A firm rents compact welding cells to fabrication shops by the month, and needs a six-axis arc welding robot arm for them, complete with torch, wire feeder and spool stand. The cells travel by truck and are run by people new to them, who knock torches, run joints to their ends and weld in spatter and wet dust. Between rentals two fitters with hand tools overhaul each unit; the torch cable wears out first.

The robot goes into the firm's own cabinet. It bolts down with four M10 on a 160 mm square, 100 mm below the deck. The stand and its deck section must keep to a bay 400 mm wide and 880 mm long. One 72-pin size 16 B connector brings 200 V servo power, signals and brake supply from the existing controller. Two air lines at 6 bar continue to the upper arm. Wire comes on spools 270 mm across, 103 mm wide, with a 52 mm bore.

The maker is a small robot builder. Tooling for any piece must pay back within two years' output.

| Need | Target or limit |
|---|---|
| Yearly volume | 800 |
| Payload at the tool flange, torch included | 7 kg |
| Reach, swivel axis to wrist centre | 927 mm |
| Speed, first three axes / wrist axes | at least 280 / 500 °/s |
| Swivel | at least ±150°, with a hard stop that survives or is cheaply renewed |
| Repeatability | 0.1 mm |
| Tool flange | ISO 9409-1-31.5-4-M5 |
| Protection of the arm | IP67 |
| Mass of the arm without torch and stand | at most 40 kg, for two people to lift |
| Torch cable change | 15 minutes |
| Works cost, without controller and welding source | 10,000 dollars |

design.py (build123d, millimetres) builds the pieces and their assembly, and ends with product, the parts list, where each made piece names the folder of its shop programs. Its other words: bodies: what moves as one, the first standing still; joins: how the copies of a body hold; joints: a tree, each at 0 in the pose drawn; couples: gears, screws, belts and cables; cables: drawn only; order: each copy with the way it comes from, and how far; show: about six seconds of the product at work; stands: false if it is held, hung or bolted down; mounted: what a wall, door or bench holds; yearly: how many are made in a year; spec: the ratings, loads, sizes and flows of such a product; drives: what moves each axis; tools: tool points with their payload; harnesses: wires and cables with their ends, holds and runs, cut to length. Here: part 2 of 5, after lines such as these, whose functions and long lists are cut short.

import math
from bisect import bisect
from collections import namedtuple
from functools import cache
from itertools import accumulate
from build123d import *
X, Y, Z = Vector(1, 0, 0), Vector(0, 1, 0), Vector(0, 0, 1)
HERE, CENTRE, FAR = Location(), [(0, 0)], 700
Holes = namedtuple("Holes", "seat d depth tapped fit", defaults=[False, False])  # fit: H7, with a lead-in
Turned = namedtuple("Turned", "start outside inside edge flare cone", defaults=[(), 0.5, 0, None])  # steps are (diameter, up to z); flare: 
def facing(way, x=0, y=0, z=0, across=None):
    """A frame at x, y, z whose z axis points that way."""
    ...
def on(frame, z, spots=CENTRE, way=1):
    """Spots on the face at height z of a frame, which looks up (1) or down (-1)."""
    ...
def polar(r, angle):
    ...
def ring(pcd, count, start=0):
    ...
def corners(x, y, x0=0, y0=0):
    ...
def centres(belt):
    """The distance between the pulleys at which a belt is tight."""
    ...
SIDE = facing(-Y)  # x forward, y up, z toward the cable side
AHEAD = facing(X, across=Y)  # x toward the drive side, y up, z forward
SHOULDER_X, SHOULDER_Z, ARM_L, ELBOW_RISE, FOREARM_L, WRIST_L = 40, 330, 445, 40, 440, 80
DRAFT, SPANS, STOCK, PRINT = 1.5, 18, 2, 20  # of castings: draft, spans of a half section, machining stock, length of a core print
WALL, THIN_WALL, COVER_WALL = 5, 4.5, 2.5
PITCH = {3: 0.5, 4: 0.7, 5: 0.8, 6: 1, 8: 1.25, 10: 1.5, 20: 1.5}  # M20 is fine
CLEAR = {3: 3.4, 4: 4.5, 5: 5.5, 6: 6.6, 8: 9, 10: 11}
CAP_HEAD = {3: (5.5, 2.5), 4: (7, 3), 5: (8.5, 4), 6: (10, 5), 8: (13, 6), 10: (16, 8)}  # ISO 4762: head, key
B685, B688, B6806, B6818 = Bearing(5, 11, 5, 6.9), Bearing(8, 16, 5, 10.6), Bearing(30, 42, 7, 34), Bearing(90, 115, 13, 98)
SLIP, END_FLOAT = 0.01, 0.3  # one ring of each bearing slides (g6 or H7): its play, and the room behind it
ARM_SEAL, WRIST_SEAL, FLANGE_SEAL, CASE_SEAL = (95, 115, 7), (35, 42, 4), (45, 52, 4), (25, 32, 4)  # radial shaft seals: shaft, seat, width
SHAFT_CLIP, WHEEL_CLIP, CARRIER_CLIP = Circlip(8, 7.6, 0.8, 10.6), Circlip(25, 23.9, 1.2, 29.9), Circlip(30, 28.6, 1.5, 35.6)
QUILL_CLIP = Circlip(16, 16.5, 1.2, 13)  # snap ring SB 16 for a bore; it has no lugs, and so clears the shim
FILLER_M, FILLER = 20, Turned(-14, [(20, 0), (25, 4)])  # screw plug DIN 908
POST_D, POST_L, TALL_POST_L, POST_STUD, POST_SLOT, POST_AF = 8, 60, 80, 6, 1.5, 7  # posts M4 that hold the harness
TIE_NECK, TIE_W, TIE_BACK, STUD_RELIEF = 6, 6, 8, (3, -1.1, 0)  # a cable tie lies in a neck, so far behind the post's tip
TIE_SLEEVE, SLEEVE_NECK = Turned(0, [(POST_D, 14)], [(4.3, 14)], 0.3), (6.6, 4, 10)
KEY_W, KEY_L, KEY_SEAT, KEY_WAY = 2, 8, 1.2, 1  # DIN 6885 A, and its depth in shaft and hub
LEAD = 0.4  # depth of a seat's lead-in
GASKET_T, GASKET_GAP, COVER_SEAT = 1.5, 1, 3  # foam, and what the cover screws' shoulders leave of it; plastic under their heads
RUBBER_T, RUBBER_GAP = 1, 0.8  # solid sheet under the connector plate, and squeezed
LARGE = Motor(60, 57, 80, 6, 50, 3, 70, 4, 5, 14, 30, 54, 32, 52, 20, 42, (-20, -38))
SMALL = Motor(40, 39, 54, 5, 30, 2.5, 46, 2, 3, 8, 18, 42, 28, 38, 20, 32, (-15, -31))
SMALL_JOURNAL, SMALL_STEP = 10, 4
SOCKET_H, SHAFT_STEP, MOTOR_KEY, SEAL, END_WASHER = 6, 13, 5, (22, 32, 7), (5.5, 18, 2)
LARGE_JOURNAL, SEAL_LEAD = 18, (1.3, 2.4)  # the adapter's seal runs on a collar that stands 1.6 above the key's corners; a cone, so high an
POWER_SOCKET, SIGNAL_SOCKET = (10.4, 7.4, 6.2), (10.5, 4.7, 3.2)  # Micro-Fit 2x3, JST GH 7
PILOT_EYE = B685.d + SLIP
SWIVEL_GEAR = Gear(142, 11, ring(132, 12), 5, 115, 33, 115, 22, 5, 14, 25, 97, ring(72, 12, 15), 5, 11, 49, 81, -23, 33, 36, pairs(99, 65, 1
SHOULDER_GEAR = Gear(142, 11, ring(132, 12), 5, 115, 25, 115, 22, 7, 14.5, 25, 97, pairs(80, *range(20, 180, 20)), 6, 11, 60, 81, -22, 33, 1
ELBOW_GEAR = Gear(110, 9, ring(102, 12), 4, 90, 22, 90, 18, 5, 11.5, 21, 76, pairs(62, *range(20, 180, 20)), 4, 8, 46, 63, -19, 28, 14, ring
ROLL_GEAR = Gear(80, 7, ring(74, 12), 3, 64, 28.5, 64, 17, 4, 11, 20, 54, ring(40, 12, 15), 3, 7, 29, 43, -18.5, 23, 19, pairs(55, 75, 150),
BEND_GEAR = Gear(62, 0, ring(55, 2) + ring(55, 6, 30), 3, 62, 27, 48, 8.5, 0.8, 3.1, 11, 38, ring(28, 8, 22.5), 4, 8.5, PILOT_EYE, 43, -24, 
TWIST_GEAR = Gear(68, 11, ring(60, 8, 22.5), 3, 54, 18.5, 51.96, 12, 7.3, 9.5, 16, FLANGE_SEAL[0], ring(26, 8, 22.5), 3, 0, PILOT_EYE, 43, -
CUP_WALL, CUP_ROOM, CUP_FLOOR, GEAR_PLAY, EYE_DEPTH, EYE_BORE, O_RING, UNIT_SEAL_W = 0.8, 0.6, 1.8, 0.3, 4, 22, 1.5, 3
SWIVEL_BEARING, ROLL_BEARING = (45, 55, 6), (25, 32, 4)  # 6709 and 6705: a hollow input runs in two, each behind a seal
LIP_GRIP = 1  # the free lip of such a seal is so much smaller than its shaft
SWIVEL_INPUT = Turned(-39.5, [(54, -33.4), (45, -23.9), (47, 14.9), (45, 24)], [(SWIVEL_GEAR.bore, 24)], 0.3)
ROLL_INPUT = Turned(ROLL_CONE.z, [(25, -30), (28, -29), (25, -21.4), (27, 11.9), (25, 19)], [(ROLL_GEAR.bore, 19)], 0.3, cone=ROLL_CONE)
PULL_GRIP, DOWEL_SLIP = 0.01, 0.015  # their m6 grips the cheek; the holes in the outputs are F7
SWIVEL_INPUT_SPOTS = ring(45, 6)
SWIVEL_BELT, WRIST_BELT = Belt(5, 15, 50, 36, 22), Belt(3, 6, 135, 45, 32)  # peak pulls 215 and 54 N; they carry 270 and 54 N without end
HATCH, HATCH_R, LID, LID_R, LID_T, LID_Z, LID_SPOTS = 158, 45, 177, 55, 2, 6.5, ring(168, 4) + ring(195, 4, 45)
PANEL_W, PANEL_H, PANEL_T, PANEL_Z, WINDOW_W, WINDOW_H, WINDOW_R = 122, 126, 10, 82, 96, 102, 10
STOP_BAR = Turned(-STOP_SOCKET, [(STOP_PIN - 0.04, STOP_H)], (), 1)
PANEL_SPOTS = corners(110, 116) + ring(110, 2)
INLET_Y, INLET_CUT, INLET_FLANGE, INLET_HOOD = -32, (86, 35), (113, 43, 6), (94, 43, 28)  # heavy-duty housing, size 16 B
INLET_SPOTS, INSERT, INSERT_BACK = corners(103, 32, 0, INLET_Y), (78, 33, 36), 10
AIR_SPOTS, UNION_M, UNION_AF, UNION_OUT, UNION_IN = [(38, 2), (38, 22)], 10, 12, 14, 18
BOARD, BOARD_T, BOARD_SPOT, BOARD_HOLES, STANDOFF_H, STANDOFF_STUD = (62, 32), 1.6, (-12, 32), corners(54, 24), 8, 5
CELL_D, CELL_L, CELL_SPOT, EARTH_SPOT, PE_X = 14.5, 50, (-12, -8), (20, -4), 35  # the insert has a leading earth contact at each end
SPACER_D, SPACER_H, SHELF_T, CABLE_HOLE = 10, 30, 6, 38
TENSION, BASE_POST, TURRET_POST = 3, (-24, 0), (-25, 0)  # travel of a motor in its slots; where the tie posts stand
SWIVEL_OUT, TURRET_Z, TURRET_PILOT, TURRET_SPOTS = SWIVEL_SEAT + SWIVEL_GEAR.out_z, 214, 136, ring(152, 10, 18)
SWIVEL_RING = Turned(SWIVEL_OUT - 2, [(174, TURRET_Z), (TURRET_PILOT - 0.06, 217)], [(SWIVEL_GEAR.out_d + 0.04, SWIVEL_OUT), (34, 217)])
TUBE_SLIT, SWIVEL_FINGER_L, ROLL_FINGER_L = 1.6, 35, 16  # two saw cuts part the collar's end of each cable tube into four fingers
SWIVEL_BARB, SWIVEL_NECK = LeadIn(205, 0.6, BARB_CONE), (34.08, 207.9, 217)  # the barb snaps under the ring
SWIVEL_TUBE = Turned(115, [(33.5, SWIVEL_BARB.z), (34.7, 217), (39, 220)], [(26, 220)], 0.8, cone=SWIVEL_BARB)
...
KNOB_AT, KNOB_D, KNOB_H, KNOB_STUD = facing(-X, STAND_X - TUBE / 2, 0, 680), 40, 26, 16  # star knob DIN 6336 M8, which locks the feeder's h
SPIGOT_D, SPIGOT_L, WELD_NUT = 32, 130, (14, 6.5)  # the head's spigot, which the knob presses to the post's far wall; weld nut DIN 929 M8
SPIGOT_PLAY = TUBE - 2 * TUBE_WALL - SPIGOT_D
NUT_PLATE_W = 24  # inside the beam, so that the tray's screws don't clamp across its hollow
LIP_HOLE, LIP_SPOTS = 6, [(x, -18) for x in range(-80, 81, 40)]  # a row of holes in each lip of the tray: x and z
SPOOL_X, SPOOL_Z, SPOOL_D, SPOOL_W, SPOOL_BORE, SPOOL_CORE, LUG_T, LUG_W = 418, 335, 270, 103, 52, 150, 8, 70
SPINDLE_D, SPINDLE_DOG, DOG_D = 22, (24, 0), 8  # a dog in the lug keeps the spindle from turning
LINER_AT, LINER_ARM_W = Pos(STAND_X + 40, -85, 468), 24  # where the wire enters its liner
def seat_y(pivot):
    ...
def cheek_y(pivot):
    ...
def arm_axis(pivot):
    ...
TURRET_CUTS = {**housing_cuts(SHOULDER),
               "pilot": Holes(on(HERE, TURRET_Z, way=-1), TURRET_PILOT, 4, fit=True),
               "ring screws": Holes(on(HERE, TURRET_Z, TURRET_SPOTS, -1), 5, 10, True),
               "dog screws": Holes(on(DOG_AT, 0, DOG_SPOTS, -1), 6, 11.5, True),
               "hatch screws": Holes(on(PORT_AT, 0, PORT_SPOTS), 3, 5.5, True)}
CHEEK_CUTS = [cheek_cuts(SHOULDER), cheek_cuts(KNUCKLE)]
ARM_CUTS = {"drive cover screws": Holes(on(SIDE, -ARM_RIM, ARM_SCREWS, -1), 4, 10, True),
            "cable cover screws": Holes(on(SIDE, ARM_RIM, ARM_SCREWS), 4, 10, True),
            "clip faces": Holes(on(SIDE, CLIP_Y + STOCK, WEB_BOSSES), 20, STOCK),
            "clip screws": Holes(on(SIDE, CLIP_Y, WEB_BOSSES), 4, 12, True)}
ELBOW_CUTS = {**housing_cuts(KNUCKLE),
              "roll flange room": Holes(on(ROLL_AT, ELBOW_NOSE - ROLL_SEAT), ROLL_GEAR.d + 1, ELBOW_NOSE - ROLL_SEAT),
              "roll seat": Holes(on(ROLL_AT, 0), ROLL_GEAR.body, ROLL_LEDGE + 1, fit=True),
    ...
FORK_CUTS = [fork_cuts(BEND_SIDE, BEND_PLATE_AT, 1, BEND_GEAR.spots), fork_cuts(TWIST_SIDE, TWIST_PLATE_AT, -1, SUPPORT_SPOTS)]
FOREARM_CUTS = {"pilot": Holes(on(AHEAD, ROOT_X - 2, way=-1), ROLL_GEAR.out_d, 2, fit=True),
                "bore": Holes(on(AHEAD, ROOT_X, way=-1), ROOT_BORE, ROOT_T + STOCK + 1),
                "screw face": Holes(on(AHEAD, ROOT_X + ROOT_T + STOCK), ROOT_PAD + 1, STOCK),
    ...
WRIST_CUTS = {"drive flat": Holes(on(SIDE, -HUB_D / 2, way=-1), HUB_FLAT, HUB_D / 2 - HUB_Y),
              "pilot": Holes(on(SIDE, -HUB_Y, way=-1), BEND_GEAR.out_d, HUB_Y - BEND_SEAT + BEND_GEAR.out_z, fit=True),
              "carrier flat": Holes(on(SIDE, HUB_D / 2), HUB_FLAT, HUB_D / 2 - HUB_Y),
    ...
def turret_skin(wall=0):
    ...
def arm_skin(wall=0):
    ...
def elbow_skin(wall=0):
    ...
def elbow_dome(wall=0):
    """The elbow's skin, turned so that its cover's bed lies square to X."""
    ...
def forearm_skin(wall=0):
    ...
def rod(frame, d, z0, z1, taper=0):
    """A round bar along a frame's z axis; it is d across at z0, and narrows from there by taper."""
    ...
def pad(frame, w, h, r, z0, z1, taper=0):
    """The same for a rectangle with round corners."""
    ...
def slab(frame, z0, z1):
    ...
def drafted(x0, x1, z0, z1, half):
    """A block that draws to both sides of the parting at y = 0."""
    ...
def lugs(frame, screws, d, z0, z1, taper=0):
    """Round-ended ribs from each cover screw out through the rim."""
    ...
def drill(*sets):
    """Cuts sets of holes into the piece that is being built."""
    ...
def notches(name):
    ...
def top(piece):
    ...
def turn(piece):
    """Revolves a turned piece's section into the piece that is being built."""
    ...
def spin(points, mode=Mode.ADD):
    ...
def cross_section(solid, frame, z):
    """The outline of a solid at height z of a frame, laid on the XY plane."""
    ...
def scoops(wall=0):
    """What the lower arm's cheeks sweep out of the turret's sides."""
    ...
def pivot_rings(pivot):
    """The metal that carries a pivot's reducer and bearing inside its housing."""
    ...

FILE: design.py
def pivot_cores(pivot):
    return [rod(pivot.axis, pivot.gear.body - 2 * STOCK, 0, pivot.half),
            rod(pivot.axis, pivot.gear.d + 1 - 2 * STOCK, seat_y(pivot) + STOCK, pivot.half + PRINT, DRAFT),
            rod(pivot.axis, BEARING_LIP - 2 * STOCK, 30 - pivot.half, -pivot.half - PRINT, DRAFT)]


def port_outline(inset):
    """The eight sides of the turret's hatch."""
    with BuildSketch() as sketch:
        Rectangle(PORT_L - 2 * inset, PORT_W - 2 * inset)
        chamfer(sketch.vertices(), PORT_CORNER - 0.6 * inset)
        fillet(sketch.vertices(), WINDOW_R)
    return sketch.face()


def port_block(inset, z0, z1):
    """A block of that outline, which draws to both sides of the parting."""
    half = PORT_L / 2 - inset - 0.1
    with BuildPart() as part:
        extrude(Pos(0, 0, z0 - 1) * port_outline(inset), z1 - z0 + 2)
        add(drafted(-half, half, z0, z1, PORT_W), mode=Mode.INTERSECT)
    return PORT_AT * part.part


def dog_lug():
    (shoulder, rim, root), r = DOG_LUG_Z, DOG_LUG_R[1]
    with BuildPart() as part:
        spin([(TURRET_PILOT / 3, shoulder - 1), (r, shoulder - 1), (r, rim), (TURRET_PILOT / 2, root)])
        add(drafted(0, r + 5, shoulder, root + 5, DOG_LUG_W / 2), mode=Mode.INTERSECT)
    return part.part


def turret_outside():
    with BuildPart() as part:
        add(turret_skin())
        add(drafted(-200, 200, TURRET_Z - 2 * STOCK, 500, 100), mode=Mode.INTERSECT)
        add(scoops(), mode=Mode.SUBTRACT)
        add([rod(SHOULDER.axis, TURRET_BOSS + 1, side * 50, side * (SHOULDER.half + STOCK), DRAFT) for side in (1, -1)])
        add([port_block(-1.5, -PORT_DEPTH, STOCK + 1.5), dog_lug()])
    return part.part


def turret_room():
    with BuildPart() as part:
        add(turret_skin(WALL))
        add(port_block(WALL - 1.5, -PORT_DEPTH, 1 - PORT_FLANGE))
        add([*scoops(WALL), *pivot_rings(SHOULDER), slab(HERE, TURRET_Z + TURRET_FLANGE, 0), port_block(-1, -PORT_FLANGE - 1, PRINT)], mode=Mode.SUBTRACT)
        add([*pivot_cores(SHOULDER), rod(HERE, TURRET_PILOT - 2 * STOCK, TURRET_Z - 2 * PRINT, TURRET_Z + 6),
             rod(HERE, TURRET_PILOT - 2 * STOCK, TURRET_Z + 6, TURRET_Z + TURRET_FLANGE + 1, 20), port_block(PORT_RIM, -PORT_FLANGE - 3, PRINT)])
        add(drafted(-200, 200, TURRET_Z - PRINT - WALL, 500, 100), mode=Mode.INTERSECT)
    return part.part


def make_turret():
    with BuildPart() as part:
        add(turret_outside())
        add(turret_room(), mode=Mode.SUBTRACT)
        add([*(rod(SHOULDER.axis, TURRET_BOSS + 4, side * SHOULDER.half, side * FAR) for side in (1, -1)), slab(PORT_AT, 0, PRINT),
             rod(HERE, 2 * DOG_LUG_R[0], TURRET_Z, 0), pad(DOG_AT, 3 * DOG_T, DOG_HEAD[0], 0, 0, -DOG_H)], mode=Mode.SUBTRACT)
        drill(*TURRET_CUTS.values())
        add(notches("Turret"), mode=Mode.SUBTRACT)
    return part.part


def fork_gap(pivot, wall=0):
    """The room between the lower arm's cheeks, in which a housing turns."""
    with BuildPart() as part:
        with Locations(arm_axis(pivot)):
            Cylinder(pivot.fork + wall, 2 * (pivot.half + CHEEK_GAP + wall))
        fillet(part.edges().filter_by(GeomType.CIRCLE), FORK_BLEND + wall)
        if not wall:
            add(rod(arm_axis(pivot), pivot.gear.out_d - 4, pivot.half + 1 - STOCK, FAR), mode=Mode.SUBTRACT)
    return part.part


def arm_outside():
    with BuildPart() as part:
        add(arm_skin())
        add(slab(SIDE, -ARM_RIM - STOCK, ARM_RIM + STOCK), mode=Mode.INTERSECT)
    return part.part


def arm_room(wall=WALL):
    x, z, w, h = WEB_WINDOW
    with BuildPart() as part:
        add(arm_skin(wall))
        add([fork_gap(pivot, WALL) for pivot in (SHOULDER, KNUCKLE)], mode=Mode.SUBTRACT)
        with BuildSketch(Plane(SIDE).offset(WEB_Y), Plane(SIDE).offset(-WEB_Y - THIN_WALL)):  # webs close the box between the forks
            with Locations((x, z)):
                Rectangle(200, 300)
                RectangleRounded(w, h, 20, mode=Mode.SUBTRACT)
            for pivot in (SHOULDER, KNUCKLE):
                with Locations((0, pivot.arm_z)):
                    Circle(pivot.fork - 15, mode=Mode.SUBTRACT)
        extrude(amount=THIN_WALL, mode=Mode.SUBTRACT)
        add([*(rod(arm_axis(pivot), d, 0, side * (cheek_y(pivot) + STOCK)) for pivot in (SHOULDER, KNUCKLE) for side, d in ((1, pivot.gear.out_d), (-1, STUB_FLANGE + 0.6))),
             *lugs(SIDE, SOLID_LUGS, ARM_LUG_W, WEB_Y + 1, ARM_RIM + STOCK),
             *(lug for side, spots in CORED_LUGS.items() for d, y in ((ARM_LUG_STEM, WEB_Y + 1), (ARM_LUG_W, ARM_RIM - ARM_LUG_HEAD))
               for lug in lugs(SIDE, spots, d, side * y, side * (ARM_RIM + STOCK))),
             *(rod(SIDE * Pos(*spot[:2]), 14, WEB_Y + 1, CLIP_Y + STOCK) for spot in WEB_BOSSES)], mode=Mode.SUBTRACT)
        add([rod(arm_axis(pivot), d - 2 * STOCK, side * (pivot.half + gap), side * ARM_RIM)
             for pivot in (SHOULDER, KNUCKLE) for side, d, gap in ((1, pivot.gear.eye, 1 - STOCK), (-1, STUB_BORE, CHEEK_GAP))])
    return part.part


def make_lower_arm():
    with BuildPart() as part:
        add(arm_outside())
        add([fork_gap(SHOULDER), fork_gap(KNUCKLE), slab(SIDE, ARM_RIM, FAR), slab(SIDE, -ARM_RIM, -FAR)], mode=Mode.SUBTRACT)
        add(arm_room(), mode=Mode.SUBTRACT)
        drill(*ARM_CUTS.values(), *(holes for cuts in CHEEK_CUTS for holes in cuts.values()))
        add(notches("Lower arm"), mode=Mode.SUBTRACT)
    return part.part


def elbow_outside():
    with BuildPart() as part:
        add(elbow_skin())
        add(drafted(-200, ELBOW_NOSE + STOCK + 1, -200, 200, 100), mode=Mode.INTERSECT)
        add(BACK_TILT * drafted(ELBOW_BACK - STOCK - 1.5, 200, -200, 200, 100), mode=Mode.INTERSECT)
        add([rod(KNUCKLE.axis, ELBOW_DRUM, side * 20, side * (KNUCKLE.half + STOCK), DRAFT) for side in (1, -1)])
    return part.part


def elbow_room():
    with BuildPart() as part:
        add(elbow_skin(THIN_WALL))
        add(slab(AHEAD, ROLL_SEAT - ROLL_LEDGE, FAR), mode=Mode.SUBTRACT)
        add(BACK_TILT * drafted(ELBOW_BACK - PRINT, 200, -200, 200, 100), mode=Mode.INTERSECT)
        add([*pivot_rings(KNUCKLE), pad(Pos(*USER_SPOTS[1]) * Pos(0, -10), 56, 38, 8, USER_Z - 7, FAR),
             *lugs(BACK_AT, ELBOW_SCREWS, BACK_LUG[0], ELBOW_BACK - STOCK, ELBOW_BACK + BACK_LUG[1])], mode=Mode.SUBTRACT)
        add([*pivot_cores(KNUCKLE), rod(ROLL_AT, ROLL_GEAR.body - 2 * STOCK, -2 * ROLL_LEDGE, WALL), rod(ROLL_AT, ROLL_GEAR.d + 1 - 2 * STOCK, STOCK, 3 * PRINT)])
        add(drafted(-200, ELBOW_NOSE + PRINT + WALL, -200, 200, 100), mode=Mode.INTERSECT)
    return part.part


def make_elbow_housing():
    with BuildPart() as part:
        add(elbow_outside())
        add(elbow_room(), mode=Mode.SUBTRACT)
        add(pad(AHEAD, 2 * KNUCKLE.half, FAR, 0, -FAR, ELBOW_NOSE), mode=Mode.INTERSECT)
        add(slab(BACK_AT, ELBOW_BACK, -FAR), mode=Mode.SUBTRACT)
        drill(*ELBOW_CUTS.values())
        add(notches("Elbow housing"), mode=Mode.SUBTRACT)
    return part.part


def cover_beds(x, y, taper=0):
    """What the side covers take off the forearm, from x forward and from y outward."""
    return [pad(SIDE * Pos(x + 150, 0), 300, 200, 0, side * 86, side * y, taper) for side in (1, -1)]


def wrist_gap():
    with BuildPart() as part:
        add(pad(Pos(THROAT_X + 100, 0), 200, 2 * FORK_Y, THROAT_R, -100, 100))
        add([rod(frame, HUB_D, BOSS_Y - STOCK, FAR) for frame in (BEND_SIDE, TWIST_SIDE)], mode=Mode.SUBTRACT)
    return part.part


def forearm_outside():
    with BuildPart() as part:
        add(forearm_skin())
        add(drafted(ROOT_X - STOCK - 3, FAR, -200, 200, 100), mode=Mode.INTERSECT)
        add(cover_beds(COVER_X + 1, FOREARM_RIM + STOCK, 3), mode=Mode.SUBTRACT)
    return part.part


def forearm_room():
    with BuildPart() as part:
        add(forearm_skin(THIN_WALL))
        add(slab(AHEAD, ROOT_X + ROOT_WALL, THROAT_X - WALL), mode=Mode.INTERSECT)
        add([*cover_beds(COVER_X - WALL, FOREARM_RIM - SIDE_WALL), rod(AHEAD, ROOT_PAD, 0, ROOT_X + ROOT_T + STOCK),
             rod(AHEAD, THROAT_BOSS[0], THROAT_X - THROAT_BOSS[1], THROAT_X)], mode=Mode.SUBTRACT)
        add([rod(AHEAD, ROOT_BORE - 2 * STOCK, ROOT_X - 2 * PRINT, ROOT_X + PRINT), rod(AHEAD, THROAT_BORE - 2 * STOCK, THROAT_X - PRINT, THROAT_X + 1),
             *(pad(SIDE * Pos(x, 0), w + 1, h + 1, 4, side * 30, side * (FOREARM_RIM + PRINT), DRAFT) for x, w, h in FOREARM_WINDOWS for side in (1, -1))])
        add([pad(SIDE * Pos(*CLIP_LUG) * Pos(-WALL, 0), CLIP_LUG_D + 2 * WALL, CLIP_LUG_D, 6, -FOREARM_RIM - STOCK, SIDE_WALL - FOREARM_RIM),
             rod(SIDE * Pos(*CLIP_LUG), CLIP_LUG_D - 2, -FOREARM_RIM, SIDE_WALL + STOCK - FOREARM_RIM)], mode=Mode.SUBTRACT)
        add(drafted(ROOT_X - PRINT - WALL, FAR, -200, 200, 100), mode=Mode.INTERSECT)
    return part.part


def make_forearm():
    with BuildPart() as part:
        add(forearm_outside())
        add([wrist_gap(), *cover_beds(COVER_X, FOREARM_RIM), slab(AHEAD, ROOT_X - 2, 0)], mode=Mode.SUBTRACT)
        add(forearm_room(), mode=Mode.SUBTRACT)
        drill(*FOREARM_CUTS.values(), *(holes for cuts in FORK_CUTS for holes in cuts.values()))
        add(notches("Forearm"), mode=Mode.SUBTRACT)
    return part.part


def wrist_outside():
    with BuildPart() as part:
        with BuildSketch(Plane.XZ):
            Circle(HUB_D / 2)
        extrude(amount=HUB_Y + STOCK, taper=DRAFT, both=True)
        add(rod(AHEAD, SNOUT_D, 4, TWIST_SEAT + WALL))
        add([rod(SIDE, HUB_D + 1, side * HUB_D / 2, side * (HUB_Y + STOCK), 3) for side in (1, -1)], mode=Mode.SUBTRACT)
        add(drafted(-200, TWIST_SEAT + STOCK + 1, -200, 200, 100), mode=Mode.INTERSECT)
    return part.part


def make_wrist_housing():
    with BuildPart() as part:
        add(wrist_outside())
        add(slab(AHEAD, TWIST_SEAT, FAR), mode=Mode.SUBTRACT)
        drill(*WRIST_CUTS.values())
        add(notches("Wrist housing"), mode=Mode.SUBTRACT)
    return part.part


# ---------------------------------------------------------------- moulded covers and their gaskets, cut from the skins
# frame and rim: the face that it closes; way: the side of that face on which it lies; start: where it begins along x;
# slide: how far its outer screws can move in their slots, since a long cover shrinks and warms otherwise than its casting
Cover = namedtuple("Cover", "skin frame rim way screws m start wall slide", defaults=[0])
DRIVE_COVER = Cover(arm_skin, SIDE, -ARM_RIM, -1, ARM_SCREWS, 4, -200, WALL, 2.5)
CABLE_COVER = Cover(arm_skin, SIDE, ARM_RIM, 1, ARM_SCREWS, 4, -200, WALL, 2.5)
ELBOW_COVER = Cover(elbow_dome, AHEAD, ELBOW_BACK, -1, ELBOW_SCREWS, 4, -200, THIN_WALL)
FOREARM_COVER = Cover(forearm_skin, SIDE, FOREARM_RIM, 1, FOREARM_SCREWS, 3, COVER_X + 0.6, THIN_WALL)


def above(cover, height):
    """A height above a cover's rim, in its frame."""
    return cover.rim + cover.way * (GASKET_GAP + height)


def cover_zone(cover, inset, height):
    return pad(cover.frame * Pos(cover.start + inset + FAR / 2, 0), FAR, 2 * FAR, 0, above(cover, height), above(cover, 50), 2)


def cover_outside(cover):
    with BuildPart() as part:
        add(cover.skin())
        add(cover_zone(cover, 0, 0), mode=Mode.INTERSECT)
        add(lugs(cover.frame, cover.screws, 2 * cover.m + 2 + cover.slide, above(cover, 28), above(cover, COVER_SEAT), DRAFT), mode=Mode.SUBTRACT)  # a scallop for each screw head
    return part.part


def cover_room(cover):
    with BuildPart() as part:
        add(cover.skin(COVER_WALL))
        add(cover_zone(cover, COVER_WALL, -1), mode=Mode.INTERSECT)
        add(lugs(cover.frame, cover.screws, 2 * cover.m + 6 + cover.slide, above(cover, 32), above(cover, -2), DRAFT), mode=Mode.SUBTRACT)
    return part.part


def cover_holes(cover):
    """Round holes near the middle locate a cover; the others are slots along it."""
    d = CLEAR[cover.m + 1]
    return [pad(cover.frame * Pos(x, y), d, d + cover.slide, d / 2 - 0.01, above(cover, 0), above(cover, COVER_SEAT + 0.5)) if cover.slide and not 0 < y - ARM_L / 2 < 100
            else rod(cover.frame * Pos(x, y), d, above(cover, 0), above(cover, COVER_SEAT + 0.5)) for x, y, _ in cover.screws]


def shell(cover):
    with BuildPart() as part:
        add(cover_outside(cover))
        add(cover_room(cover), mode=Mode.SUBTRACT)
        add(cover_holes(cover), mode=Mode.SUBTRACT)
    return part.part


def gasket(cover):
    outline, opening = (cross_section(solid, cover.frame, above(cover, 0)) for solid in (cover.skin(), cover.skin(cover.wall)))
    with BuildSketch() as window:
        add(opening)
        split(bisect_by=Plane.YZ.offset(cover.start + cover.wall))
        with Locations(*(Pos(x, y) * Rot(0, 0, way) * Pos(6, 0) for x, y, way in cover.screws)):
            SlotCenterToCenter(12, CLEAR[cover.m] + 6.5, mode=Mode.SUBTRACT)
    with BuildPart() as part:
        with BuildSketch():
            add(outline)
            split(bisect_by=Plane.YZ.offset(cover.start))
            add(window.sketch, mode=Mode.SUBTRACT)
            with Locations(*(screw[:2] for screw in cover.screws)):
                Circle(CLEAR[cover.m + 1] / 2, mode=Mode.SUBTRACT)
        extrude(amount=GASKET_T)
    return part.part


def make_drive_cover():
    return shell(DRIVE_COVER)


def make_cable_cover():
    return shell(CABLE_COVER)


def make_elbow_cover():
    return shell(ELBOW_COVER)


def make_forearm_cover():
    return shell(FOREARM_COVER)


def make_arm_gasket():
    return gasket(CABLE_COVER)


def make_elbow_gasket():
    return gasket(ELBOW_COVER)


def make_forearm_gasket():
    return gasket(FOREARM_COVER)


# ---------------------------------------------------------------- turned and milled pieces
def motor_spots(motor):
    return ring(motor.pcd, motor.screws, 45)


def through(piece, spots, m, tapped=False):
    """Holes for screws of size m, right through a turned piece."""
    return Holes(on(HERE, top(piece), spots), m if tapped else CLEAR[m], top(piece) - piece.start + 1 + tapped, tapped)

def adapter(gear):
    return Turned(0, [(gear.body - 1, ADAPTER_T), (gear.teeth_d + 1.96, ADAPTER_T + 1.5)], [(LARGE.pilot + 0.02, LARGE.pilot_h + 0.5), (SEAL[1], 11), (SEAL[1] - 2, ADAPTER_T + 1.5)])


def adapter_holes(gear):
    return [Holes(on(HERE, 0, gear.back, -1), CLEAR[gear.back_m], ADAPTER_T + 1), Holes(on(HERE, 0, motor_spots(LARGE), -1), LARGE.m, 7, True),
            Holes(on(HERE, 0, [PIVOT_POST], -1), 4, POST_STUD + 1, True)]


def weep_groove(gear, angle):
    return pad(Rot(0, 0, angle) * Pos(gear.body / 4, 0), gear.body / 2, WEEP_W, 0, 0, WEEP_DEPTH)


def plug(gear):
    """Centres the arm on a reducer's output, and has the filler and the level screw; a puller draws it by the filler's thread."""
    return Turned(-PLUG_PILOT, [(gear.eye - 0.04, 0), (gear.eye + 0.08, CHEEK_T), (gear.eye + 5, CHEEK_T + PLUG_RIM)], [(FILLER_M, CHEEK_T + PLUG_RIM)])


def vent_spot(gear):
    """Under the axis when the arm stands upright, where it sets the level of an oil bath."""
    return [(0, gear.eye / 2 - 5)]


def plug_holes(gear):
    return [through(plug(gear), vent_spot(gear), VENT_M, True)]


def post(length):
    return Turned(-POST_STUD, [(4, 0), (POST_D, length)])


def post_neck(length):
    return TIE_NECK, length - TIE_BACK - TIE_W / 2, length - TIE_BACK + TIE_W / 2


def key_at(z, d=B688.bore):
    """The floor of a key's seat in a shaft."""
    return facing(X, d / 2 - KEY_SEAT, 0, z)


def key(frame=HERE):
    return pad(frame, KEY_L, KEY_W, KEY_W / 2 - 0.01, 0, KEY_W)


def keyway(bore, width=KEY_W, depth=KEY_WAY):
    return pad(Pos((bore / 2 + depth) / 2, 0), bore / 2 + depth, width, 0, -FAR, FAR)


def groove(d, z0, z1):
    return rod(HERE, 2 * d, z0, z1).cut(rod(HERE, d, z0, z1))


def slits(z, length):
    return [pad(Rot(0, 0, angle), FAR, TUBE_SLIT, 0, z, z + length) for angle in (0, 90)]


def clip_groove(clip, z):
    return clip.groove, z - 0.05, z + clip.t + 0.05


def end_tap(shaft, way):
    return Holes(on(HERE, top(shaft) if way > 0 else shaft.start, way=way), 3, END_TAP, True)


def dowel_holes(frame, z, dowel, way=1):
    """Blind holes in the made piece that a dowel is pressed into."""
    return Holes(on(frame, z, dowel.spots, way), dowel.d, dowel.length - dowel.deep, fit=True)


DRAIN_HOLES = [Holes(on(HERE, 0, [DRAIN_SPOT], -1), DRAIN_M, 10.5, True), Holes(on(HERE, 0, [DRAIN_SPOT], -1), DRAIN_M - PITCH[DRAIN_M], ADAPTER_T + 3)]
RING_HOLES = [through(SWIVEL_RING, TURRET_SPOTS, 5), through(SWIVEL_RING, SWIVEL_GEAR.out_spots, 5), through(SWIVEL_RING, [TURRET_POST], 4, True)]
STUB_HOLES = [Holes(on(HERE, top(STUB), STUB_SPOTS), CLEAR[4], 5)]
BEND_CAP_HOLES = [through(BEND_CAP, BEND_GEAR.spots, 3), through(BEND_CAP, BEND_PORTS, 4, True)]
QUILL_HOLES = [Holes(on(HERE, top(QUILL), QUILL_SPOTS), CLEAR[3], 4), Holes(on(HERE, top(QUILL), ring((QUILL_CLIP.groove + QUILL_D) / 2, 2)), 2, top(QUILL) - QUILL.start + 1)]
CARRIER_HOLES = [Holes(on(HERE, HUB_Y, CARRIER_SPOTS, -1), CLEAR[3], 6)]
SUPPORT_HOLES = [through(SUPPORT_CAP, SUPPORT_SPOTS, 3)]
WRIST_CAP_HOLES = [through(WRIST_CAP, TWIST_GEAR.spots, 3), Holes(on(HERE, top(WRIST_CAP), TWIST_GEAR.spots), 6, top(WRIST_CAP) - WRIST_CAP_SEAT)]
FLANGE_PIN = Holes(on(HERE, WRIST_L, TOOL_DOWEL.spots), TOOL_DOWEL.d, 11, fit=True)
FLANGE_HOLES = [through(TOOL_FLANGE, TOOL_SPOTS, 5, True), Holes(on(HERE, TOOL_FLANGE.start, TWIST_GEAR.out_spots, -1), TWIST_GEAR.out_m, 6.5, True)]
ADAPTER_PINS = [Holes(on(HERE, top(TOOL_ADAPTER), TOOL_DOWEL.spots), TOOL_DOWEL.d, 13, fit=True), dowel_holes(HERE, top(TOOL_ADAPTER), SENSOR_DOWEL)]
TOOL_ADAPTER_HOLES = [through(TOOL_ADAPTER, TOOL_SPOTS, 5), Holes(on(HERE, top(TOOL_ADAPTER), TOOL_SPOTS), 9.5, top(TOOL_ADAPTER) - ADAPTER_SEAT),
                      Holes(on(HERE, top(TOOL_ADAPTER), SENSOR_SPOTS), 4, 10, True)]
CASE_HOLES = [Holes(on(HERE, 0, ROLL_GEAR.back, -1), CLEAR[3], CASE_H + 1), Holes(on(Pos(ROLL_CENTRES, 0) * Rot(0, 0, -90), 0, motor_spots(SMALL), -1), SMALL.m, 6, True),
              Holes(on(HERE, 0, [CASE_POST, *CASE_PORTS], -1), 4, POST_STUD + 1.2, True), Holes(on(HERE, 0, CASE_PORTS, -1), 3, WHEEL_FLOOR + 2)]
CASE_SEATS = [Holes(on(HERE, 0, [(ROLL_CENTRES, 0)], -1), SMALL.pilot + 0.02, PINION_ROOM, fit=True), Holes(on(HERE, 0, way=-1), 17, CASE_FLOOR, fit=True)]
CASE_ROOMS = [Holes(on(HERE, CASE_H + CASE_LIP), ROLL_GEAR.body + 0.02, CASE_LIP, fit=True), Holes(on(HERE, CASE_H), WHEEL_ROOM, CASE_H - WHEEL_FLOOR),
              Holes(on(HERE, WHEEL_FLOOR), *CASE_SEAL[1:], fit=True), Holes(on(HERE, WHEEL_FLOOR - CASE_SEAL[2]), CASE_SEAL[0] + 2, WHEEL_FLOOR - CASE_SEAL[2] - CASE_FLOOR)]
DOG_HOLES = [Holes(on(HERE, -DOG_HEAD[1], DOG_SPOTS, -1), d, depth) for d, depth in ((CLEAR[6], DOG_HEAD[1] + 1), (10.5, DOG_HEAD[1] - DOG_SEAT))]
CLAMP_SEAT = Holes(on(TORCH_AT, CLAMP_H / 2), CLAMP_BORE, CLAMP_H + 1, fit=True)
CLAMP_AT = TORCH_AT * facing(Y, CLAMP_SCREW)
BRACKET_PIN = Holes(on(TOOL_AXIS, top(SENSOR), BRACKET_DOWEL.spots[:1], -1), BRACKET_DOWEL.d + BRACKET_PLAY, BRACKET_DOWEL.length - BRACKET_DOWEL.deep + 0.5, fit=True)
DOWEL_SLOT_AT = TOOL_AXIS * Pos(*BRACKET_DOWEL.spots[1], top(SENSOR))  # x points to the other dowel
BRACKET_HOLES = [Holes(on(TOOL_AXIS, top(SENSOR), BRACKET_SPOTS, -1), CLEAR[5], BRACKET_T + 1), Holes(on(CLAMP_AT, BRACKET_W / 2), CLEAR[5], BRACKET_W / 2),
                 Holes(on(CLAMP_AT, -BRACKET_W / 2, way=-1), 5, BRACKET_W / 2, True), BRACKET_PIN]


def turned(piece, holes=(), cuts=()):
    with BuildPart() as part:
        turn(piece)
        if holes:
            drill(*holes)
        if cuts:
            add(cuts, mode=Mode.SUBTRACT)
    return part.part


def make_swivel_ring():
    return turned(SWIVEL_RING, RING_HOLES, notches("Swivel ring"))


def make_stop_pin():
    return turned(STOP_BAR)


def make_swivel_tube():
    return turned(SWIVEL_TUBE, cuts=[groove(*SWIVEL_NECK), *slits(top(SWIVEL_TUBE), -SWIVEL_FINGER_L)])


def make_roll_tube():
    return turned(ROLL_TUBE, cuts=[groove(*ROLL_NECK), *slits(ROLL_TUBE.start, ROLL_FINGER_L)])


def make_shoulder_adapter():
    return turned(adapter(SHOULDER_GEAR), adapter_holes(SHOULDER_GEAR) + DRAIN_HOLES, [weep_groove(SHOULDER_GEAR, SHOULDER_WEEP)])


def make_elbow_adapter():
    return turned(adapter(ELBOW_GEAR), adapter_holes(ELBOW_GEAR), [weep_groove(ELBOW_GEAR, ELBOW_WEEP)])


def make_shoulder_plug():
    return turned(plug(SHOULDER_GEAR), plug_holes(SHOULDER_GEAR))


def make_elbow_plug():
    return turned(plug(ELBOW_GEAR), plug_holes(ELBOW_GEAR))


def make_bearing_stub():
    return turned(STUB, STUB_HOLES)


def make_bend_cap():
    return turned(BEND_CAP, BEND_CAP_HOLES)


def make_bend_shaft():
    return turned(BEND_SHAFT, [end_tap(BEND_SHAFT, 1)], [key(key_at(BEND_KEY)), key(key_at(PULLEY_KEY)), groove(*clip_groove(SHAFT_CLIP, BEND_CLIP))])


def make_twist_shaft():
    return turned(TWIST_SHAFT, [end_tap(TWIST_SHAFT, -1)], [key(key_at(TWIST_KEY)), key(key_at(MITRE_KEY)), groove(*clip_groove(SHAFT_CLIP, TWIST_CLIP))])


def make_cross_shaft():
    return turned(CROSS_SHAFT, [end_tap(CROSS_SHAFT, way) for way in (1, -1)], [key(key_at(MITRE_KEY)), key(key_at(PULLEY_KEY))])


def tie_post(length):
    return turned(post(length), cuts=[groove(*post_neck(length)), groove(*STUD_RELIEF), pad(HERE, 2 * POST_D, POST_SLOT, 0, length, length - POST_SLOT)])


def make_tie_post():
    return tie_post(POST_L)


def make_tall_tie_post():
    return tie_post(TALL_POST_L)


def make_tie_sleeve():
    return turned(TIE_SLEEVE, cuts=[groove(*SLEEVE_NECK)])


def make_twist_quill():
    return turned(QUILL, QUILL_HOLES, [rod(HERE, *clip_groove(QUILL_CLIP, QUILL_CLIP_Z))])


def make_shaft_carrier():
    return turned(CARRIER, CARRIER_HOLES, [groove(*clip_groove(CARRIER_CLIP, CARRIER_CLIP_Z))])


def make_support_cap():
    return turned(SUPPORT_CAP, SUPPORT_HOLES)


def make_wrist_cap():
    return turned(WRIST_CAP, WRIST_CAP_HOLES, notches("Wrist cap"))


def make_tool_flange():
    return turned(TOOL_FLANGE, [*FLANGE_HOLES, FLANGE_PIN])


def make_tool_adapter():
    return turned(TOOL_ADAPTER, [*TOOL_ADAPTER_HOLES, *ADAPTER_PINS], notches("Tool adapter"))


def make_insulating_sleeve():
    return turned(SLEEVE, cuts=[pad(Pos(-20, 0), 40, SLIT, 0, SLEEVE.start, top(SLEEVE))])


def half_tooth(r, teeth, backlash):
    """Half the angle that an involute tooth fills at radius r, in degrees."""
    involute = lambda a: math.tan(a) - a
    pressure, pitch_r = math.radians(20), MODULE * teeth / 2
    return math.degrees((math.pi * MODULE / 2 - backlash) / (2 * pitch_r) + involute(pressure) - involute(math.acos(min(pitch_r * math.cos(pressure) / r, 1))))


def spur_gear(blank, teeth):
    radii = [MODULE * (teeth / 2 + h) for h in (-1.25, -0.7, -0.1, 0.5, 1.1)]
    flanks = [[polar(r, side * (180 / teeth - half_tooth(r, teeth, BACKLASH))) for r in radii] for side in (1, -1)]
    with BuildSketch() as gap:
        with BuildLine():
            for flank in flanks:
                Spline(*flank)
            for end in (0, -1):
                Line(flanks[0][end], flanks[1][end])
        make_face()
    with BuildPart() as part:
        turn(blank)
        with BuildSketch(Plane.XY.offset(blank.start)):
            with PolarLocations(0, teeth, 180 / teeth):
                add(gap.sketch)
        extrude(amount=top(blank) - blank.start, mode=Mode.SUBTRACT)
        add(keyway(min(blank.inside)[0]), mode=Mode.SUBTRACT)
    return part.part


def make_roll_wheel():
    return spur_gear(WHEEL_BLANK, WHEEL_TEETH)


def make_roll_pinion():
    return spur_gear(PINION_BLANK, PINION_TEETH)


def case_outline():
    with BuildSketch() as sketch:
        Circle(CASE_D / 2)
        Rectangle(FAR, CASE_W, mode=Mode.INTERSECT)
        with Locations((ROLL_CENTRES, 0)):
            RectangleRounded(SMALL.frame, SMALL.frame, 4)
        fillet([v for v in sketch.vertices() if abs(abs(v.Y) - SMALL.frame / 2) < 0.01 and v.X < ROLL_CENTRES], 7)
    return sketch.face()


def make_roll_gear_case():
    with BuildPart() as part:
        extrude(case_outline(), CASE_H + CASE_LIP)
        add(pad(HERE, 34, FAR, 0, CASE_H, FAR), mode=Mode.SUBTRACT)  # the lip ends before the flats thin it
        add([pad(corner, 12, 30, 0, 0, FAR) for corner in CASE_CORNERS], mode=Mode.SUBTRACT)
        drill(*CASE_ROOMS, *CASE_SEATS, *CASE_HOLES)
    return part.part


def dog_outline():
    """Head and stem of the stop dog, in the turret's Y and Z."""
    head, stem = DOG_HEAD[0] / 2 - 0.03, DOG_W / 2
    half = [(stem, -DOG_H), (stem, -DOG_HEAD[1]), (head, -DOG_HEAD[1]), (head, 0)]
    with BuildSketch() as sketch:
        Polygon(*half, *((-y, z) for y, z in half[::-1]), align=None)
        fillet([v for v in sketch.vertices().group_by(Axis.Y)[1] if abs(v.X) < DOG_W], DOG_R)
        fillet(sketch.vertices().group_by(Axis.Y)[-1], 1)
    return sketch.face()


def make_stop_dog():
    with BuildPart() as part:
        extrude(Plane.YZ * dog_outline(), DOG_T / 2, both=True)
        chamfer(part.edges().group_by(Axis.Z)[0].filter_by(Axis.Y), DOG_EDGE)  # clears the base, and the lower arm's fork
        drill(*DOG_HOLES)
    return part.part


def bracket_outline():
    """A foot on the collision sensor, a slanted leg, and the clamp, in the wrist's X and Z."""
    face, (front, knee, heel) = top(SENSOR), BRACKET_FOOT
    clamp = [(TORCH_AT * Pos(x, 0, z * CLAMP_H / 2)).position for x, z in ((CLAMP_X[0], 1), (CLAMP_X[1], 1), (CLAMP_X[1], -1), (CLAMP_X[0] + 2, -1))]
    with BuildSketch() as sketch:
        Polygon((face, heel), *((p.X, p.Z) for p in clamp[::-1]), (face + BRACKET_T, knee), (face + BRACKET_T, front), (face, front), align=None)
        fillet([v for v in sketch.vertices() if abs(v.Y - knee) < 0.01 or min(abs(v.Y - clamp[k].Z) for k in (0, 3)) < 0.01], 9)
    return sketch.face()


def dowel_slot():
    """The mouth of the slot in the torch bracket's foot."""
    with BuildSketch(Plane(DOWEL_SLOT_AT)) as sketch:
        SlotOverall(BRACKET_SLOT, BRACKET_PIN.d)
    return sketch.sketch.face()


def make_torch_bracket():
    with BuildPart() as part:
        extrude(Plane.XZ * bracket_outline(), BRACKET_W / 2, both=True)
        add(pad(TORCH_AT * Pos(-25, 0), 50, SLIT, 0, -CLAMP_H, CLAMP_H), mode=Mode.SUBTRACT)
        extrude(dowel_slot(), BRACKET_PIN.depth, mode=Mode.SUBTRACT)
        chamfer(part.edges(Select.LAST).group_by(Axis.X)[0], LEAD)
        drill(CLAMP_SEAT, *BRACKET_HOLES)
    return part.part


# ---------------------------------------------------------------- sheet, tube and board
SHELF_TAPS = [Holes(on(Pos(centres(SWIVEL_BELT), 0), SHELF_T, motor_spots(LARGE)), LARGE.m, SHELF_T, True), Holes(on(HERE, SHELF_T, [BASE_POST]), 4, SHELF_T, True)]
PLATE_TAPS = [Holes(on(HERE, PLATE_T, motor_spots(SMALL)), SMALL.m, PLATE_T, True)]
PANEL_HOLES = [Holes(on(HERE, 0, INLET_SPOTS, -1), 4, 5.2, True), Holes(on(HERE, PANEL_T, [CELL_SPOT, EARTH_SPOT]), 4, 5.6, True),  # blind, to keep the base sealed
               Holes(on(Pos(*BOARD_SPOT), PANEL_T, BOARD_HOLES), 3, STANDOFF_STUD + 1, True), Holes(on(HERE, PANEL_T, AIR_SPOTS), UNION_M, PANEL_T + 3, True),
               Holes(on(HERE, PANEL_T, PANEL_SPOTS), CLEAR[4], PANEL_T + 1)]


def pierce(spots, d):
    with Locations(*spots):
        Circle(d / 2, mode=Mode.SUBTRACT)


def make_swivel_motor_plate():
    with BuildPart() as part:
        with BuildSketch() as sketch:
            Polygon((-42, -47), (28, -53), (80, -30), (84, 0), (80, 30), (28, 53), (-42, 47), align=None)
            fillet(sketch.vertices(), 4)
            with Locations(*SWIVEL_GEAR.back):
                SlotCenterToCenter(TENSION, CLEAR[5], mode=Mode.SUBTRACT)
            pierce(CENTRE, CABLE_HOLE)
            pierce([(centres(SWIVEL_BELT), 0)], LARGE.pilot + 0.3)
        extrude(amount=SHELF_T)
        drill(*SHELF_TAPS)
    return part.part


def make_wrist_motor_plate():
    with BuildPart() as part:
        with BuildSketch():
            with Locations((sum(PLATE_X) / 2, 0)):
                RectangleRounded(PLATE_X[1] - PLATE_X[0], PLATE_W, 4)
            with Locations((PLATE_X[0], -PLATE_W / 2)):
                RectangleRounded(2 * PLATE_NOTCH[0], 2 * PLATE_NOTCH[1], 4, mode=Mode.SUBTRACT)
            with Locations((PLATE_X[1] + 3, PLATE_W / 2 + 3)):  # clears a boss of the cover
                Circle(9, mode=Mode.SUBTRACT)
            with Locations(*PLATE_SLOTS):
                SlotCenterToCenter(TENSION, CLEAR[3], mode=Mode.SUBTRACT)
            pierce(CENTRE, SMALL.pilot + 0.3)
        extrude(amount=PLATE_T)
        drill(*PLATE_TAPS)
    return part.part


def make_connector_plate():
    with BuildPart() as part:
        with BuildSketch():
            RectangleRounded(PANEL_W, PANEL_H, 5)
            with Locations((0, INLET_Y)):
                RectangleRounded(*INLET_CUT, 3, mode=Mode.SUBTRACT)
        extrude(amount=PANEL_T)
        drill(*PANEL_HOLES)
    return part.part


def make_connector_gasket():
    with BuildPart() as part:
        with BuildSketch():
            RectangleRounded(PANEL_W, PANEL_H, 5)
            RectangleRounded(WINDOW_W, WINDOW_H, WINDOW_R, mode=Mode.SUBTRACT)
            pierce(PANEL_SPOTS, CLEAR[4])
        extrude(amount=RUBBER_T)
    return part.part


def make_base_lid():
    with BuildPart() as part:
        with BuildSketch():
            RectangleRounded(LID, LID, LID_R)
            pierce(LID_SPOTS, CLEAR[4])
        extrude(amount=LID_T)
    return part.part


def make_base_gasket():
    with BuildPart() as part:
        with BuildSketch():
            RectangleRounded(LID, LID, LID_R)
            RectangleRounded(HATCH, HATCH, HATCH_R, mode=Mode.SUBTRACT)
            pierce(LID_SPOTS, CLEAR[4])
        extrude(amount=GASKET_T)
    return part.part


def make_turret_cover():
    with BuildPart() as part:
        with BuildSketch():
            add(port_outline(0))
            pierce(PORT_SPOTS, CLEAR[4])
        extrude(amount=PORT_T)
    return part.part


def make_turret_gasket():
    with BuildPart() as part:
        with BuildSketch():
            add(port_outline(0))
            add(port_outline(PORT_RIM), mode=Mode.SUBTRACT)
            pierce(PORT_SPOTS, CLEAR[4])
        extrude(amount=GASKET_T)
    return part.part


def channel(span, w, h, t):
    """Bent sheet with its back on z = 0 and both flanges down, along x."""
    with BuildPart() as part:
        add(pad(AHEAD * Pos(0, -h), w, 2 * h, 2 * t, *span))
        add([pad(AHEAD * Pos(0, -h), w - 2 * t, 2 * (h - t), t, *span), slab(HERE, -h, -FAR)], mode=Mode.SUBTRACT)
    return part.part


def deck_openings():
    with BuildSketch() as sketch:
        with Locations((sum(WELL_X) / 2, 0)):
            RectangleRounded(WELL_X[1] - WELL_X[0], WELL_W, 8)
        with Locations((DECK_X[1], PACK_SPOT[1])):  # notch for the hose pack
            SlotCenterToCenter(2 * (DECK_X[1] - PACK_SPOT[0]), PACK_HOLE)
        with Locations(*((STAND_X + x, y) for x, y in SOLE_SPOTS)):
            Circle(CLEAR[8] / 2)
    return sketch.sketch


def tray_openings():
    with BuildSketch() as sketch:
        for spots, m in ((FEEDER_SPOTS, 6), (TRAY_SPOTS, 8)):
            with Locations(*spots):
                Circle(CLEAR[m] / 2)
    return sketch.sketch


def make_deck():
    with BuildPart() as part:
        add(channel(DECK_X, DECK_W, DECK_Z, DECK_T))
        extrude(deck_openings(), -DECK_T, mode=Mode.SUBTRACT)
    return part.part


def make_feeder_tray():
    with BuildPart() as part:
        add(channel(TRAY_X, TRAY_W, TRAY_LIP, TRAY_T))
        extrude(tray_openings(), -TRAY_T, mode=Mode.SUBTRACT)
        drill(Holes(on(SIDE, TRAY_W / 2, LIP_SPOTS), LIP_HOLE, TRAY_W))
    return part.part


def make_stand_foot():
    with BuildPart() as part:
        with BuildSketch():
            RectangleRounded(*SOLE, 8)
            pierce(SOLE_SPOTS, CLEAR[8])
            pierce(CENTRE, 12)  # vents the post
        extrude(amount=SOLE_T)
    return part.part


def make_spool_lug():
    with BuildPart() as part:
        with BuildSketch():
            Circle(LUG_W / 2)
            Rectangle(STAND_X - SPOOL_X + 12, LUG_W, align=(Align.MIN, Align.CENTER))
            pierce(CENTRE, CLEAR[10])
            pierce([SPINDLE_DOG], DOG_D + 0.5)
        extrude(amount=LUG_T)
    return part.part


BEARER_TAPS = [Holes(on(HERE, 0, [(0, y) for _, y in SOLE_SPOTS[1:3]]), 8, BEARER[2], True)]
NUT_PLATE_TAPS = [Holes(on(HERE, SOLE_T, TRAY_SPOTS), 8, SOLE_T, True)]
LINER_TAPS = [Holes(on(HERE, LUG_T), UNION_M, LUG_T, True)]


def make_deck_bearer():
    with BuildPart() as part:
        add(pad(HERE, *BEARER[:2], 0, 0, -BEARER[2]))
        drill(*BEARER_TAPS)
    return part.part


def make_nut_plate():
    (x0, _), (x1, _) = TRAY_SPOTS
    with BuildPart() as part:
        add(pad(Pos((x0 + x1) / 2, 0), x1 - x0 + NUT_PLATE_W, NUT_PLATE_W, 4, 0, SOLE_T))
        drill(*NUT_PLATE_TAPS)
    return part.part


def make_liner_arm():
    x, y, half = STAND_X - LINER_AT.position.X, -TUBE / 2 - LINER_AT.position.Y, LINER_ARM_W / 2
    with BuildPart() as part:
        with BuildSketch() as sketch:
            Polygon((-half, -half), (half, -half), (half, half), (x + half, y), (x - half, y), align=None)
            fillet([v for v in sketch.vertices() if v.Y < y], 8)
        extrude(amount=LUG_T)
        drill(*LINER_TAPS)
    return part.part


def square_tube(frame, z0, z1):
    add(pad(frame, TUBE, TUBE, TUBE_R, z0, z1))
    add(pad(frame, TUBE - 2 * TUBE_WALL, TUBE - 2 * TUBE_WALL, TUBE_R - TUBE_WALL, z0, z1), mode=Mode.SUBTRACT)


STAND_AT = Pos(STAND_X, 0, DECK_Z + SOLE_T)
STAND_H = (Plane(FEEDER_AT).offset(-TRAY_T - TUBE).intersect(Axis(STAND_AT.position, Z)) - STAND_AT.position).Z
SPIGOT_AT = STAND_AT * Pos(SPIGOT_PLAY / 2, 0, STAND_H - SPIGOT_PLAY / 2 * math.tan(math.radians(FEEDER_TILT)))
STAND_HOLES = [Holes(on(STAND_AT.inverse() * KNOB_AT, 0), CLEAR[8], TUBE_WALL + 1)]
BEAM_HOLES = [Holes(on(HERE, TUBE / 2, TRAY_SPOTS), CLEAR[8], TUBE_WALL + 1)]


def make_stand_spigot():
    with BuildPart() as part:
        with BuildSketch(Plane.XY.offset(-SPIGOT_L)):
            Circle(SPIGOT_D / 2)
            pierce(CENTRE, SPIGOT_D - 2 * TUBE_WALL)
        extrude(amount=SPIGOT_L + TUBE)
        add(slab(Rot(0, FEEDER_TILT, 0), 0, FAR), mode=Mode.SUBTRACT)
    return part.part


def make_stand_post():
    with BuildPart() as part:
        square_tube(HERE, 0, STAND_H + TUBE)
        add(slab(Pos(0, 0, STAND_H) * Rot(0, FEEDER_TILT, 0), 0, FAR), mode=Mode.SUBTRACT)
        drill(*STAND_HOLES)
    return part.part


def make_stand_beam():
    with BuildPart() as part:
        square_tube(AHEAD, *BEAM_X)
        drill(*BEAM_HOLES)
    return part.part


def make_battery_board():
    with BuildPart() as part:
        with BuildSketch():
            Rectangle(*BOARD)
            pierce(BOARD_HOLES, 3.2)
        extrude(amount=BOARD_T)
    return part.part


# ---------------------------------------------------------------- bought: servo motors
def socket_frames(motor):
    """The mouths of the power and the encoder socket."""
    return [facing(X, motor.body / 2 + SOCKET_H, 0, z, Y) for z in motor.sockets]

def motor_case(motor):
    with BuildPart() as part:
        add([pad(HERE, motor.frame, motor.frame, 2, 0, -motor.flange), pad(HERE, motor.body, motor.body, 2, -motor.flange, -motor.stator)])
        add(rod(HERE, motor.corner, 0, -motor.stator), mode=Mode.INTERSECT)
        head = CAP_HEAD[motor.m][0] + 1
        add([pad(Pos(*spot) * Pos(math.copysign(5, spot[0]), math.copysign(5, spot[1])), head + 10, head + 10, head / 2, -motor.flange, -motor.stator)
             for spot in ring(motor.pcd, 4, 45)], mode=Mode.SUBTRACT)  # flutes for the screws
        add(rod(HERE, motor.pilot - 0.02, 0, motor.pilot_h))
        for frame, (w, h, depth) in zip(socket_frames(motor), (POWER_SOCKET, SIGNAL_SOCKET)):
            add(pad(frame, w + 4, h + 4, 1, 0, -SOCKET_H))
            add(pad(frame, w, h, 0, 0, -depth), mode=Mode.SUBTRACT)
        add([rod(HERE, motor.body - 4, -motor.flange, 3 - motor.stator), rod(HERE, journal(motor) + 0.1, -motor.stator, motor.pilot_h)], mode=Mode.SUBTRACT)
        drill(Holes(on(HERE, 0, motor_spots(motor)), CLEAR[motor.m], motor.flange))
    return part.part


def journal(motor):
    return SMALL_JOURNAL if motor is SMALL else LARGE_JOURNAL


def motor_stator(motor):
    return turned(Turned(5 - motor.stator, [(motor.body - 4, -motor.flange - 2)], [(motor.frame / 2 + 1, -motor.flange - 2)], 1.5))


def motor_brake(motor):
    return turned(Turned(-motor.stator - motor.brake, [(motor.brake_d, -motor.stator)], [(journal(motor) + 0.6, -motor.stator)], 1))


def motor_encoder(motor):
    front = -motor.stator - motor.brake
    return turned(Turned(front - motor.encoder, [(motor.encoder_d, front)], (), 2), cuts=[rod(HERE, motor.encoder_d - 8, front, front - 10)])


def motor_rotor(motor):
    """Shaft, magnets and the encoder's disc; the shaft has a shoulder, a key and a tapped end."""
    back = -motor.stator - motor.brake
    steps = [(motor.encoder_d - 10, back - 6), (journal(motor), 10 - motor.stator), (motor.frame / 2, -motor.flange - 6)]
    with BuildPart() as part:
        if motor is not SMALL:
            turn(Turned(back - 8, [*steps, (journal(motor), SHAFT_STEP), (motor.shaft, motor.shaft_l)]))
            r, z = SEAL[0] / 2, motor.pilot_h + 0.5
            spin([(0, z), (r, z), (r, SHAFT_STEP - SEAL_LEAD[1]), (r - SEAL_LEAD[0], SHAFT_STEP), (0, SHAFT_STEP)])
            add(pad(facing(X, 0, 0, (SHAFT_STEP + motor.shaft_l) / 2), 16, MOTOR_KEY, 1, 3, motor.shaft / 2 + 2))
            add(rod(HERE, 5, motor.shaft_l, motor.shaft_l - 12), mode=Mode.SUBTRACT)
        else:
            turn(Turned(back - 8, [*steps, (journal(motor), SMALL_STEP), (motor.shaft, motor.shaft_l)], (), 0.2))
            add(pad(key_at((SMALL_STEP + motor.shaft_l) / 2), 12, KEY_W, 0.9, 0, KEY_W))
            add(rod(HERE, 3, motor.shaft_l, motor.shaft_l - END_TAP), mode=Mode.SUBTRACT)
    return part.part


# ---------------------------------------------------------------- bought: strain wave reducers
def gear_taps(gear):
    """The tapped holes of a reducer's housing, and of its output."""
    housing = [Holes(on(HERE, -gear.depth, gear.back, -1), gear.back_m, 10)] if gear.back else []
    if gear is SWIVEL_GEAR:
        housing.append(Holes(on(HERE, 0, gear.spots, -1), gear.m, gear.flange))
    return housing, [Holes(on(HERE, gear.out_z, gear.out_spots), gear.out_m, gear.out_tap)] * bool(gear.out_tap)


def input_bearing(gear):
    """The bearings of a hollow input, if the reducer has one."""
    return SWIVEL_BEARING if gear is SWIVEL_GEAR else ROLL_BEARING if gear is ROLL_GEAR else None


def input_places(gear):
    """Where the seal and the bearing at the back of a hollow input stand, and the bearing and the seal inside the output."""
    front = gear.out_z - 1
    return Pos(0, 0, -gear.depth), Pos(0, 0, UNIT_SEAL_W - gear.depth), Pos(0, 0, front - UNIT_SEAL_W - input_bearing(gear)[2]), Pos(0, 0, front) * Rot(180, 0, 0)


def input_ring(gear):
    bore, d, width = input_bearing(gear)
    return washer(bore + 0.04, d, width)


def input_seal(gear):
    bore, d, _ = input_bearing(gear)
    return lip_seal(bore - LIP_GRIP, d, UNIT_SEAL_W)


def mesh_span(gear):
    """From where to where along the axis the teeth mesh."""
    return gear.rim, gear.rim + round(gear.teeth_d / 6)


def race(gear, side, play=0):
    """One half of the crossed rollers' square groove."""
    r, z, k = gear.out_d / 2 + GEAR_PLAY / 2, gear.race_z, gear.out_d / 28 - play
    edge = 0 if play else GEAR_PLAY / 2
    return [(r + side * edge, z + k - edge), (r + side * k, z), (r + side * edge, z - k + edge)]


def seal_room(gear):
    """The front of a reducer's housing, and the outer radius and the floor of its seal's recess."""
    return gear.front, round(0.535 * gear.out_d, 1), gear.front - UNIT_SEAL_W


def gear_seal(gear):
    (front, rim, floor), r = seal_room(gear), gear.out_d / 2
    lip = r - 0.15 * (rim - r)  # it presses on the output
    with BuildPart() as part:
        spin([(r + GEAR_PLAY, front), (rim, front), (rim, floor), (rim - 0.3, floor), ((r + rim) / 2, front - 1), (r + 0.3, floor), (lip, floor), (lip, floor + 0.6), (r + GEAR_PLAY, floor + 1.5)])
    return part.part


def gear_housing(gear, o_ring_bore=0):
    """Circular spline and the output bearing's outer ring."""
    (z0, z1), r, (front, rim, floor), bore = mesh_span(gear), gear.teeth_d / 2, seal_room(gear), gear.out_d / 2 + GEAR_PLAY
    flange = [(gear.d / 2, 0), (gear.d / 2, gear.flange)] if gear.flange else []
    recess = [(bore, front)] if gear is TWIST_GEAR else [(rim, front), (rim, floor), (bore, floor)]  # the twist's seal sits in the wrist cap
    mouth = input_bearing(gear)[1] / 2 if input_bearing(gear) else r + 1
    step = max(z0 - 1, 0.5 - gear.depth)
    with BuildPart() as part:
        spin([(mouth, -gear.depth), (gear.body / 2 - 0.6, -gear.depth), (gear.body / 2 - 0.01, 0.6 - gear.depth), (gear.body / 2 - 0.01, 0), *flange, (gear.nose / 2, gear.flange),
              (gear.nose / 2, front), *recess, *race(gear, 1), (bore, gear.floor - GEAR_PLAY),
              (r + CUP_ROOM, gear.floor - GEAR_PLAY), (r + CUP_ROOM, z1), (r + GEAR_PLAY, z1), (r + GEAR_PLAY, step), (mouth, step)])
        drill(*gear_taps(gear)[0], *([] if gear is SWIVEL_GEAR else [Holes(on(HERE, gear.flange, gear.spots), CLEAR[gear.m], gear.flange or gear.depth)]))
        if o_ring_bore:
            spin(corners(2.1, 2.3, (o_ring_bore + O_RING) / 2, -gear.depth), Mode.SUBTRACT)
    return part.part


def gear_rollers(gear):
    with BuildPart() as part:
        spin(race(gear, 1, 0.03) + race(gear, -1, 0.03)[1:2])
    return part.part


def output_bore(gear):
    """Radius and z from the cup's floor to the output's face."""
    r, floor, face = gear.eye / 2, gear.rim + gear.cup, gear.out_z
    if input_bearing(gear):
        seat, z = input_bearing(gear)[1] / 2, input_places(gear)[2].position.Z
        return [(r, floor), (r, z), (seat, z), (seat, face)]
    if gear.eye != PILOT_EYE:
        return [(EYE_BORE / 2, floor), (EYE_BORE / 2, face - EYE_DEPTH), (r, face - EYE_DEPTH), (r, face - LEAD), (r + LEAD, face)]
    z = END_FLOAT + (BEND_SEAT - BEND_SHAFT.start if gear is BEND_GEAR else top(TWIST_SHAFT) - TWIST_SEAT)
    seat, back = TOOL_FLANGE.outside[0][0] / 2 + 0.01, TOOL_FLANGE.start - TWIST_SEAT
    front = [(0, face)] if gear is BEND_GEAR else [(0, back), (seat, back), (seat, face - LEAD), (seat + LEAD, face)]
    return [(r + LEAD, floor), (r, floor + LEAD), (r, z), (r - 1, z), (r - 1, z + 0.2), (0, z + 0.2), *front]


def gear_output(gear, dowel=None):
    """Flexspline cup on the output bearing's inner ring."""
    r, floor = gear.teeth_d / 2, gear.rim + gear.cup
    face = TOOL_FLANGE.start - TWIST_SEAT if gear is TWIST_GEAR else gear.out_z
    skirt = [(r + CUP_ROOM, gear.floor), (r + CUP_ROOM, floor + CUP_FLOOR)] if gear.floor < floor else []
    with BuildPart() as part:
        spin([*output_bore(gear), (gear.out_d / 2 - 0.4, gear.out_z), (gear.out_d / 2, gear.out_z - 0.4), *race(gear, -1), (gear.out_d / 2, gear.floor), *skirt,
              (0.75 * r, floor + CUP_FLOOR), (0.75 * r, floor + CUP_WALL), (r, floor + CUP_WALL), (r, gear.rim), (r - CUP_WALL, gear.rim), (r - CUP_WALL, floor)])
        drill(*gear_taps(gear)[1] or [Holes(on(HERE, face, gear.out_spots), CLEAR[gear.out_m], face - floor)])
        if dowel:
            drill(Holes(on(HERE, face, dowel.spots), dowel.d + DOWEL_SLIP, dowel.deep + 0.5))
        if gear in (SHOULDER_GEAR, ELBOW_GEAR):
            drill(Holes(on(HERE, face, vent_spot(gear)), VENT_M, face - floor))
    return part.part


SWIVEL_INPUT_TAPS = [Holes(on(HERE, SWIVEL_INPUT.start, SWIVEL_INPUT_SPOTS, -1), 4, 5.6)]


def gear_cam(gear):
    """Wave generator: on a hollow shaft, or with a keyed hub. The cam is round"""
    z0, z1 = mesh_span(gear)
    with BuildPart() as part:
        add(rod(HERE, gear.teeth_d - 2 * (CUP_WALL + GEAR_PLAY), z0 + 1, z1))
        if gear is SWIVEL_GEAR:
            turn(SWIVEL_INPUT)
            drill(*SWIVEL_INPUT_TAPS)
        elif gear is ROLL_GEAR:
            turn(ROLL_INPUT)
            add([key(key_at(WHEEL_KEY - CASE_H - gear.depth, WHEEL_CLIP.shaft)),
                 groove(*clip_groove(WHEEL_CLIP, WHEEL_BLANK.start - WHEEL_CLIP.t - CASE_H - gear.depth))], mode=Mode.SUBTRACT)
        elif gear.bore == LARGE.shaft:
            add(rod(HERE, 26, SHAFT_STEP - ADAPTER_T - gear.depth, LARGE.shaft_l + GEAR_PLAY - ADAPTER_T - gear.depth))
            add(keyway(LARGE.shaft, MOTOR_KEY, 2.3), mode=Mode.SUBTRACT)
        else:
            add(rod(HERE, 16, z0 + 1, z0 + 10))
            add(keyway(gear.bore), mode=Mode.SUBTRACT)
        add(rod(HERE, gear.bore, -FAR, FAR), mode=Mode.SUBTRACT)
    return part.part
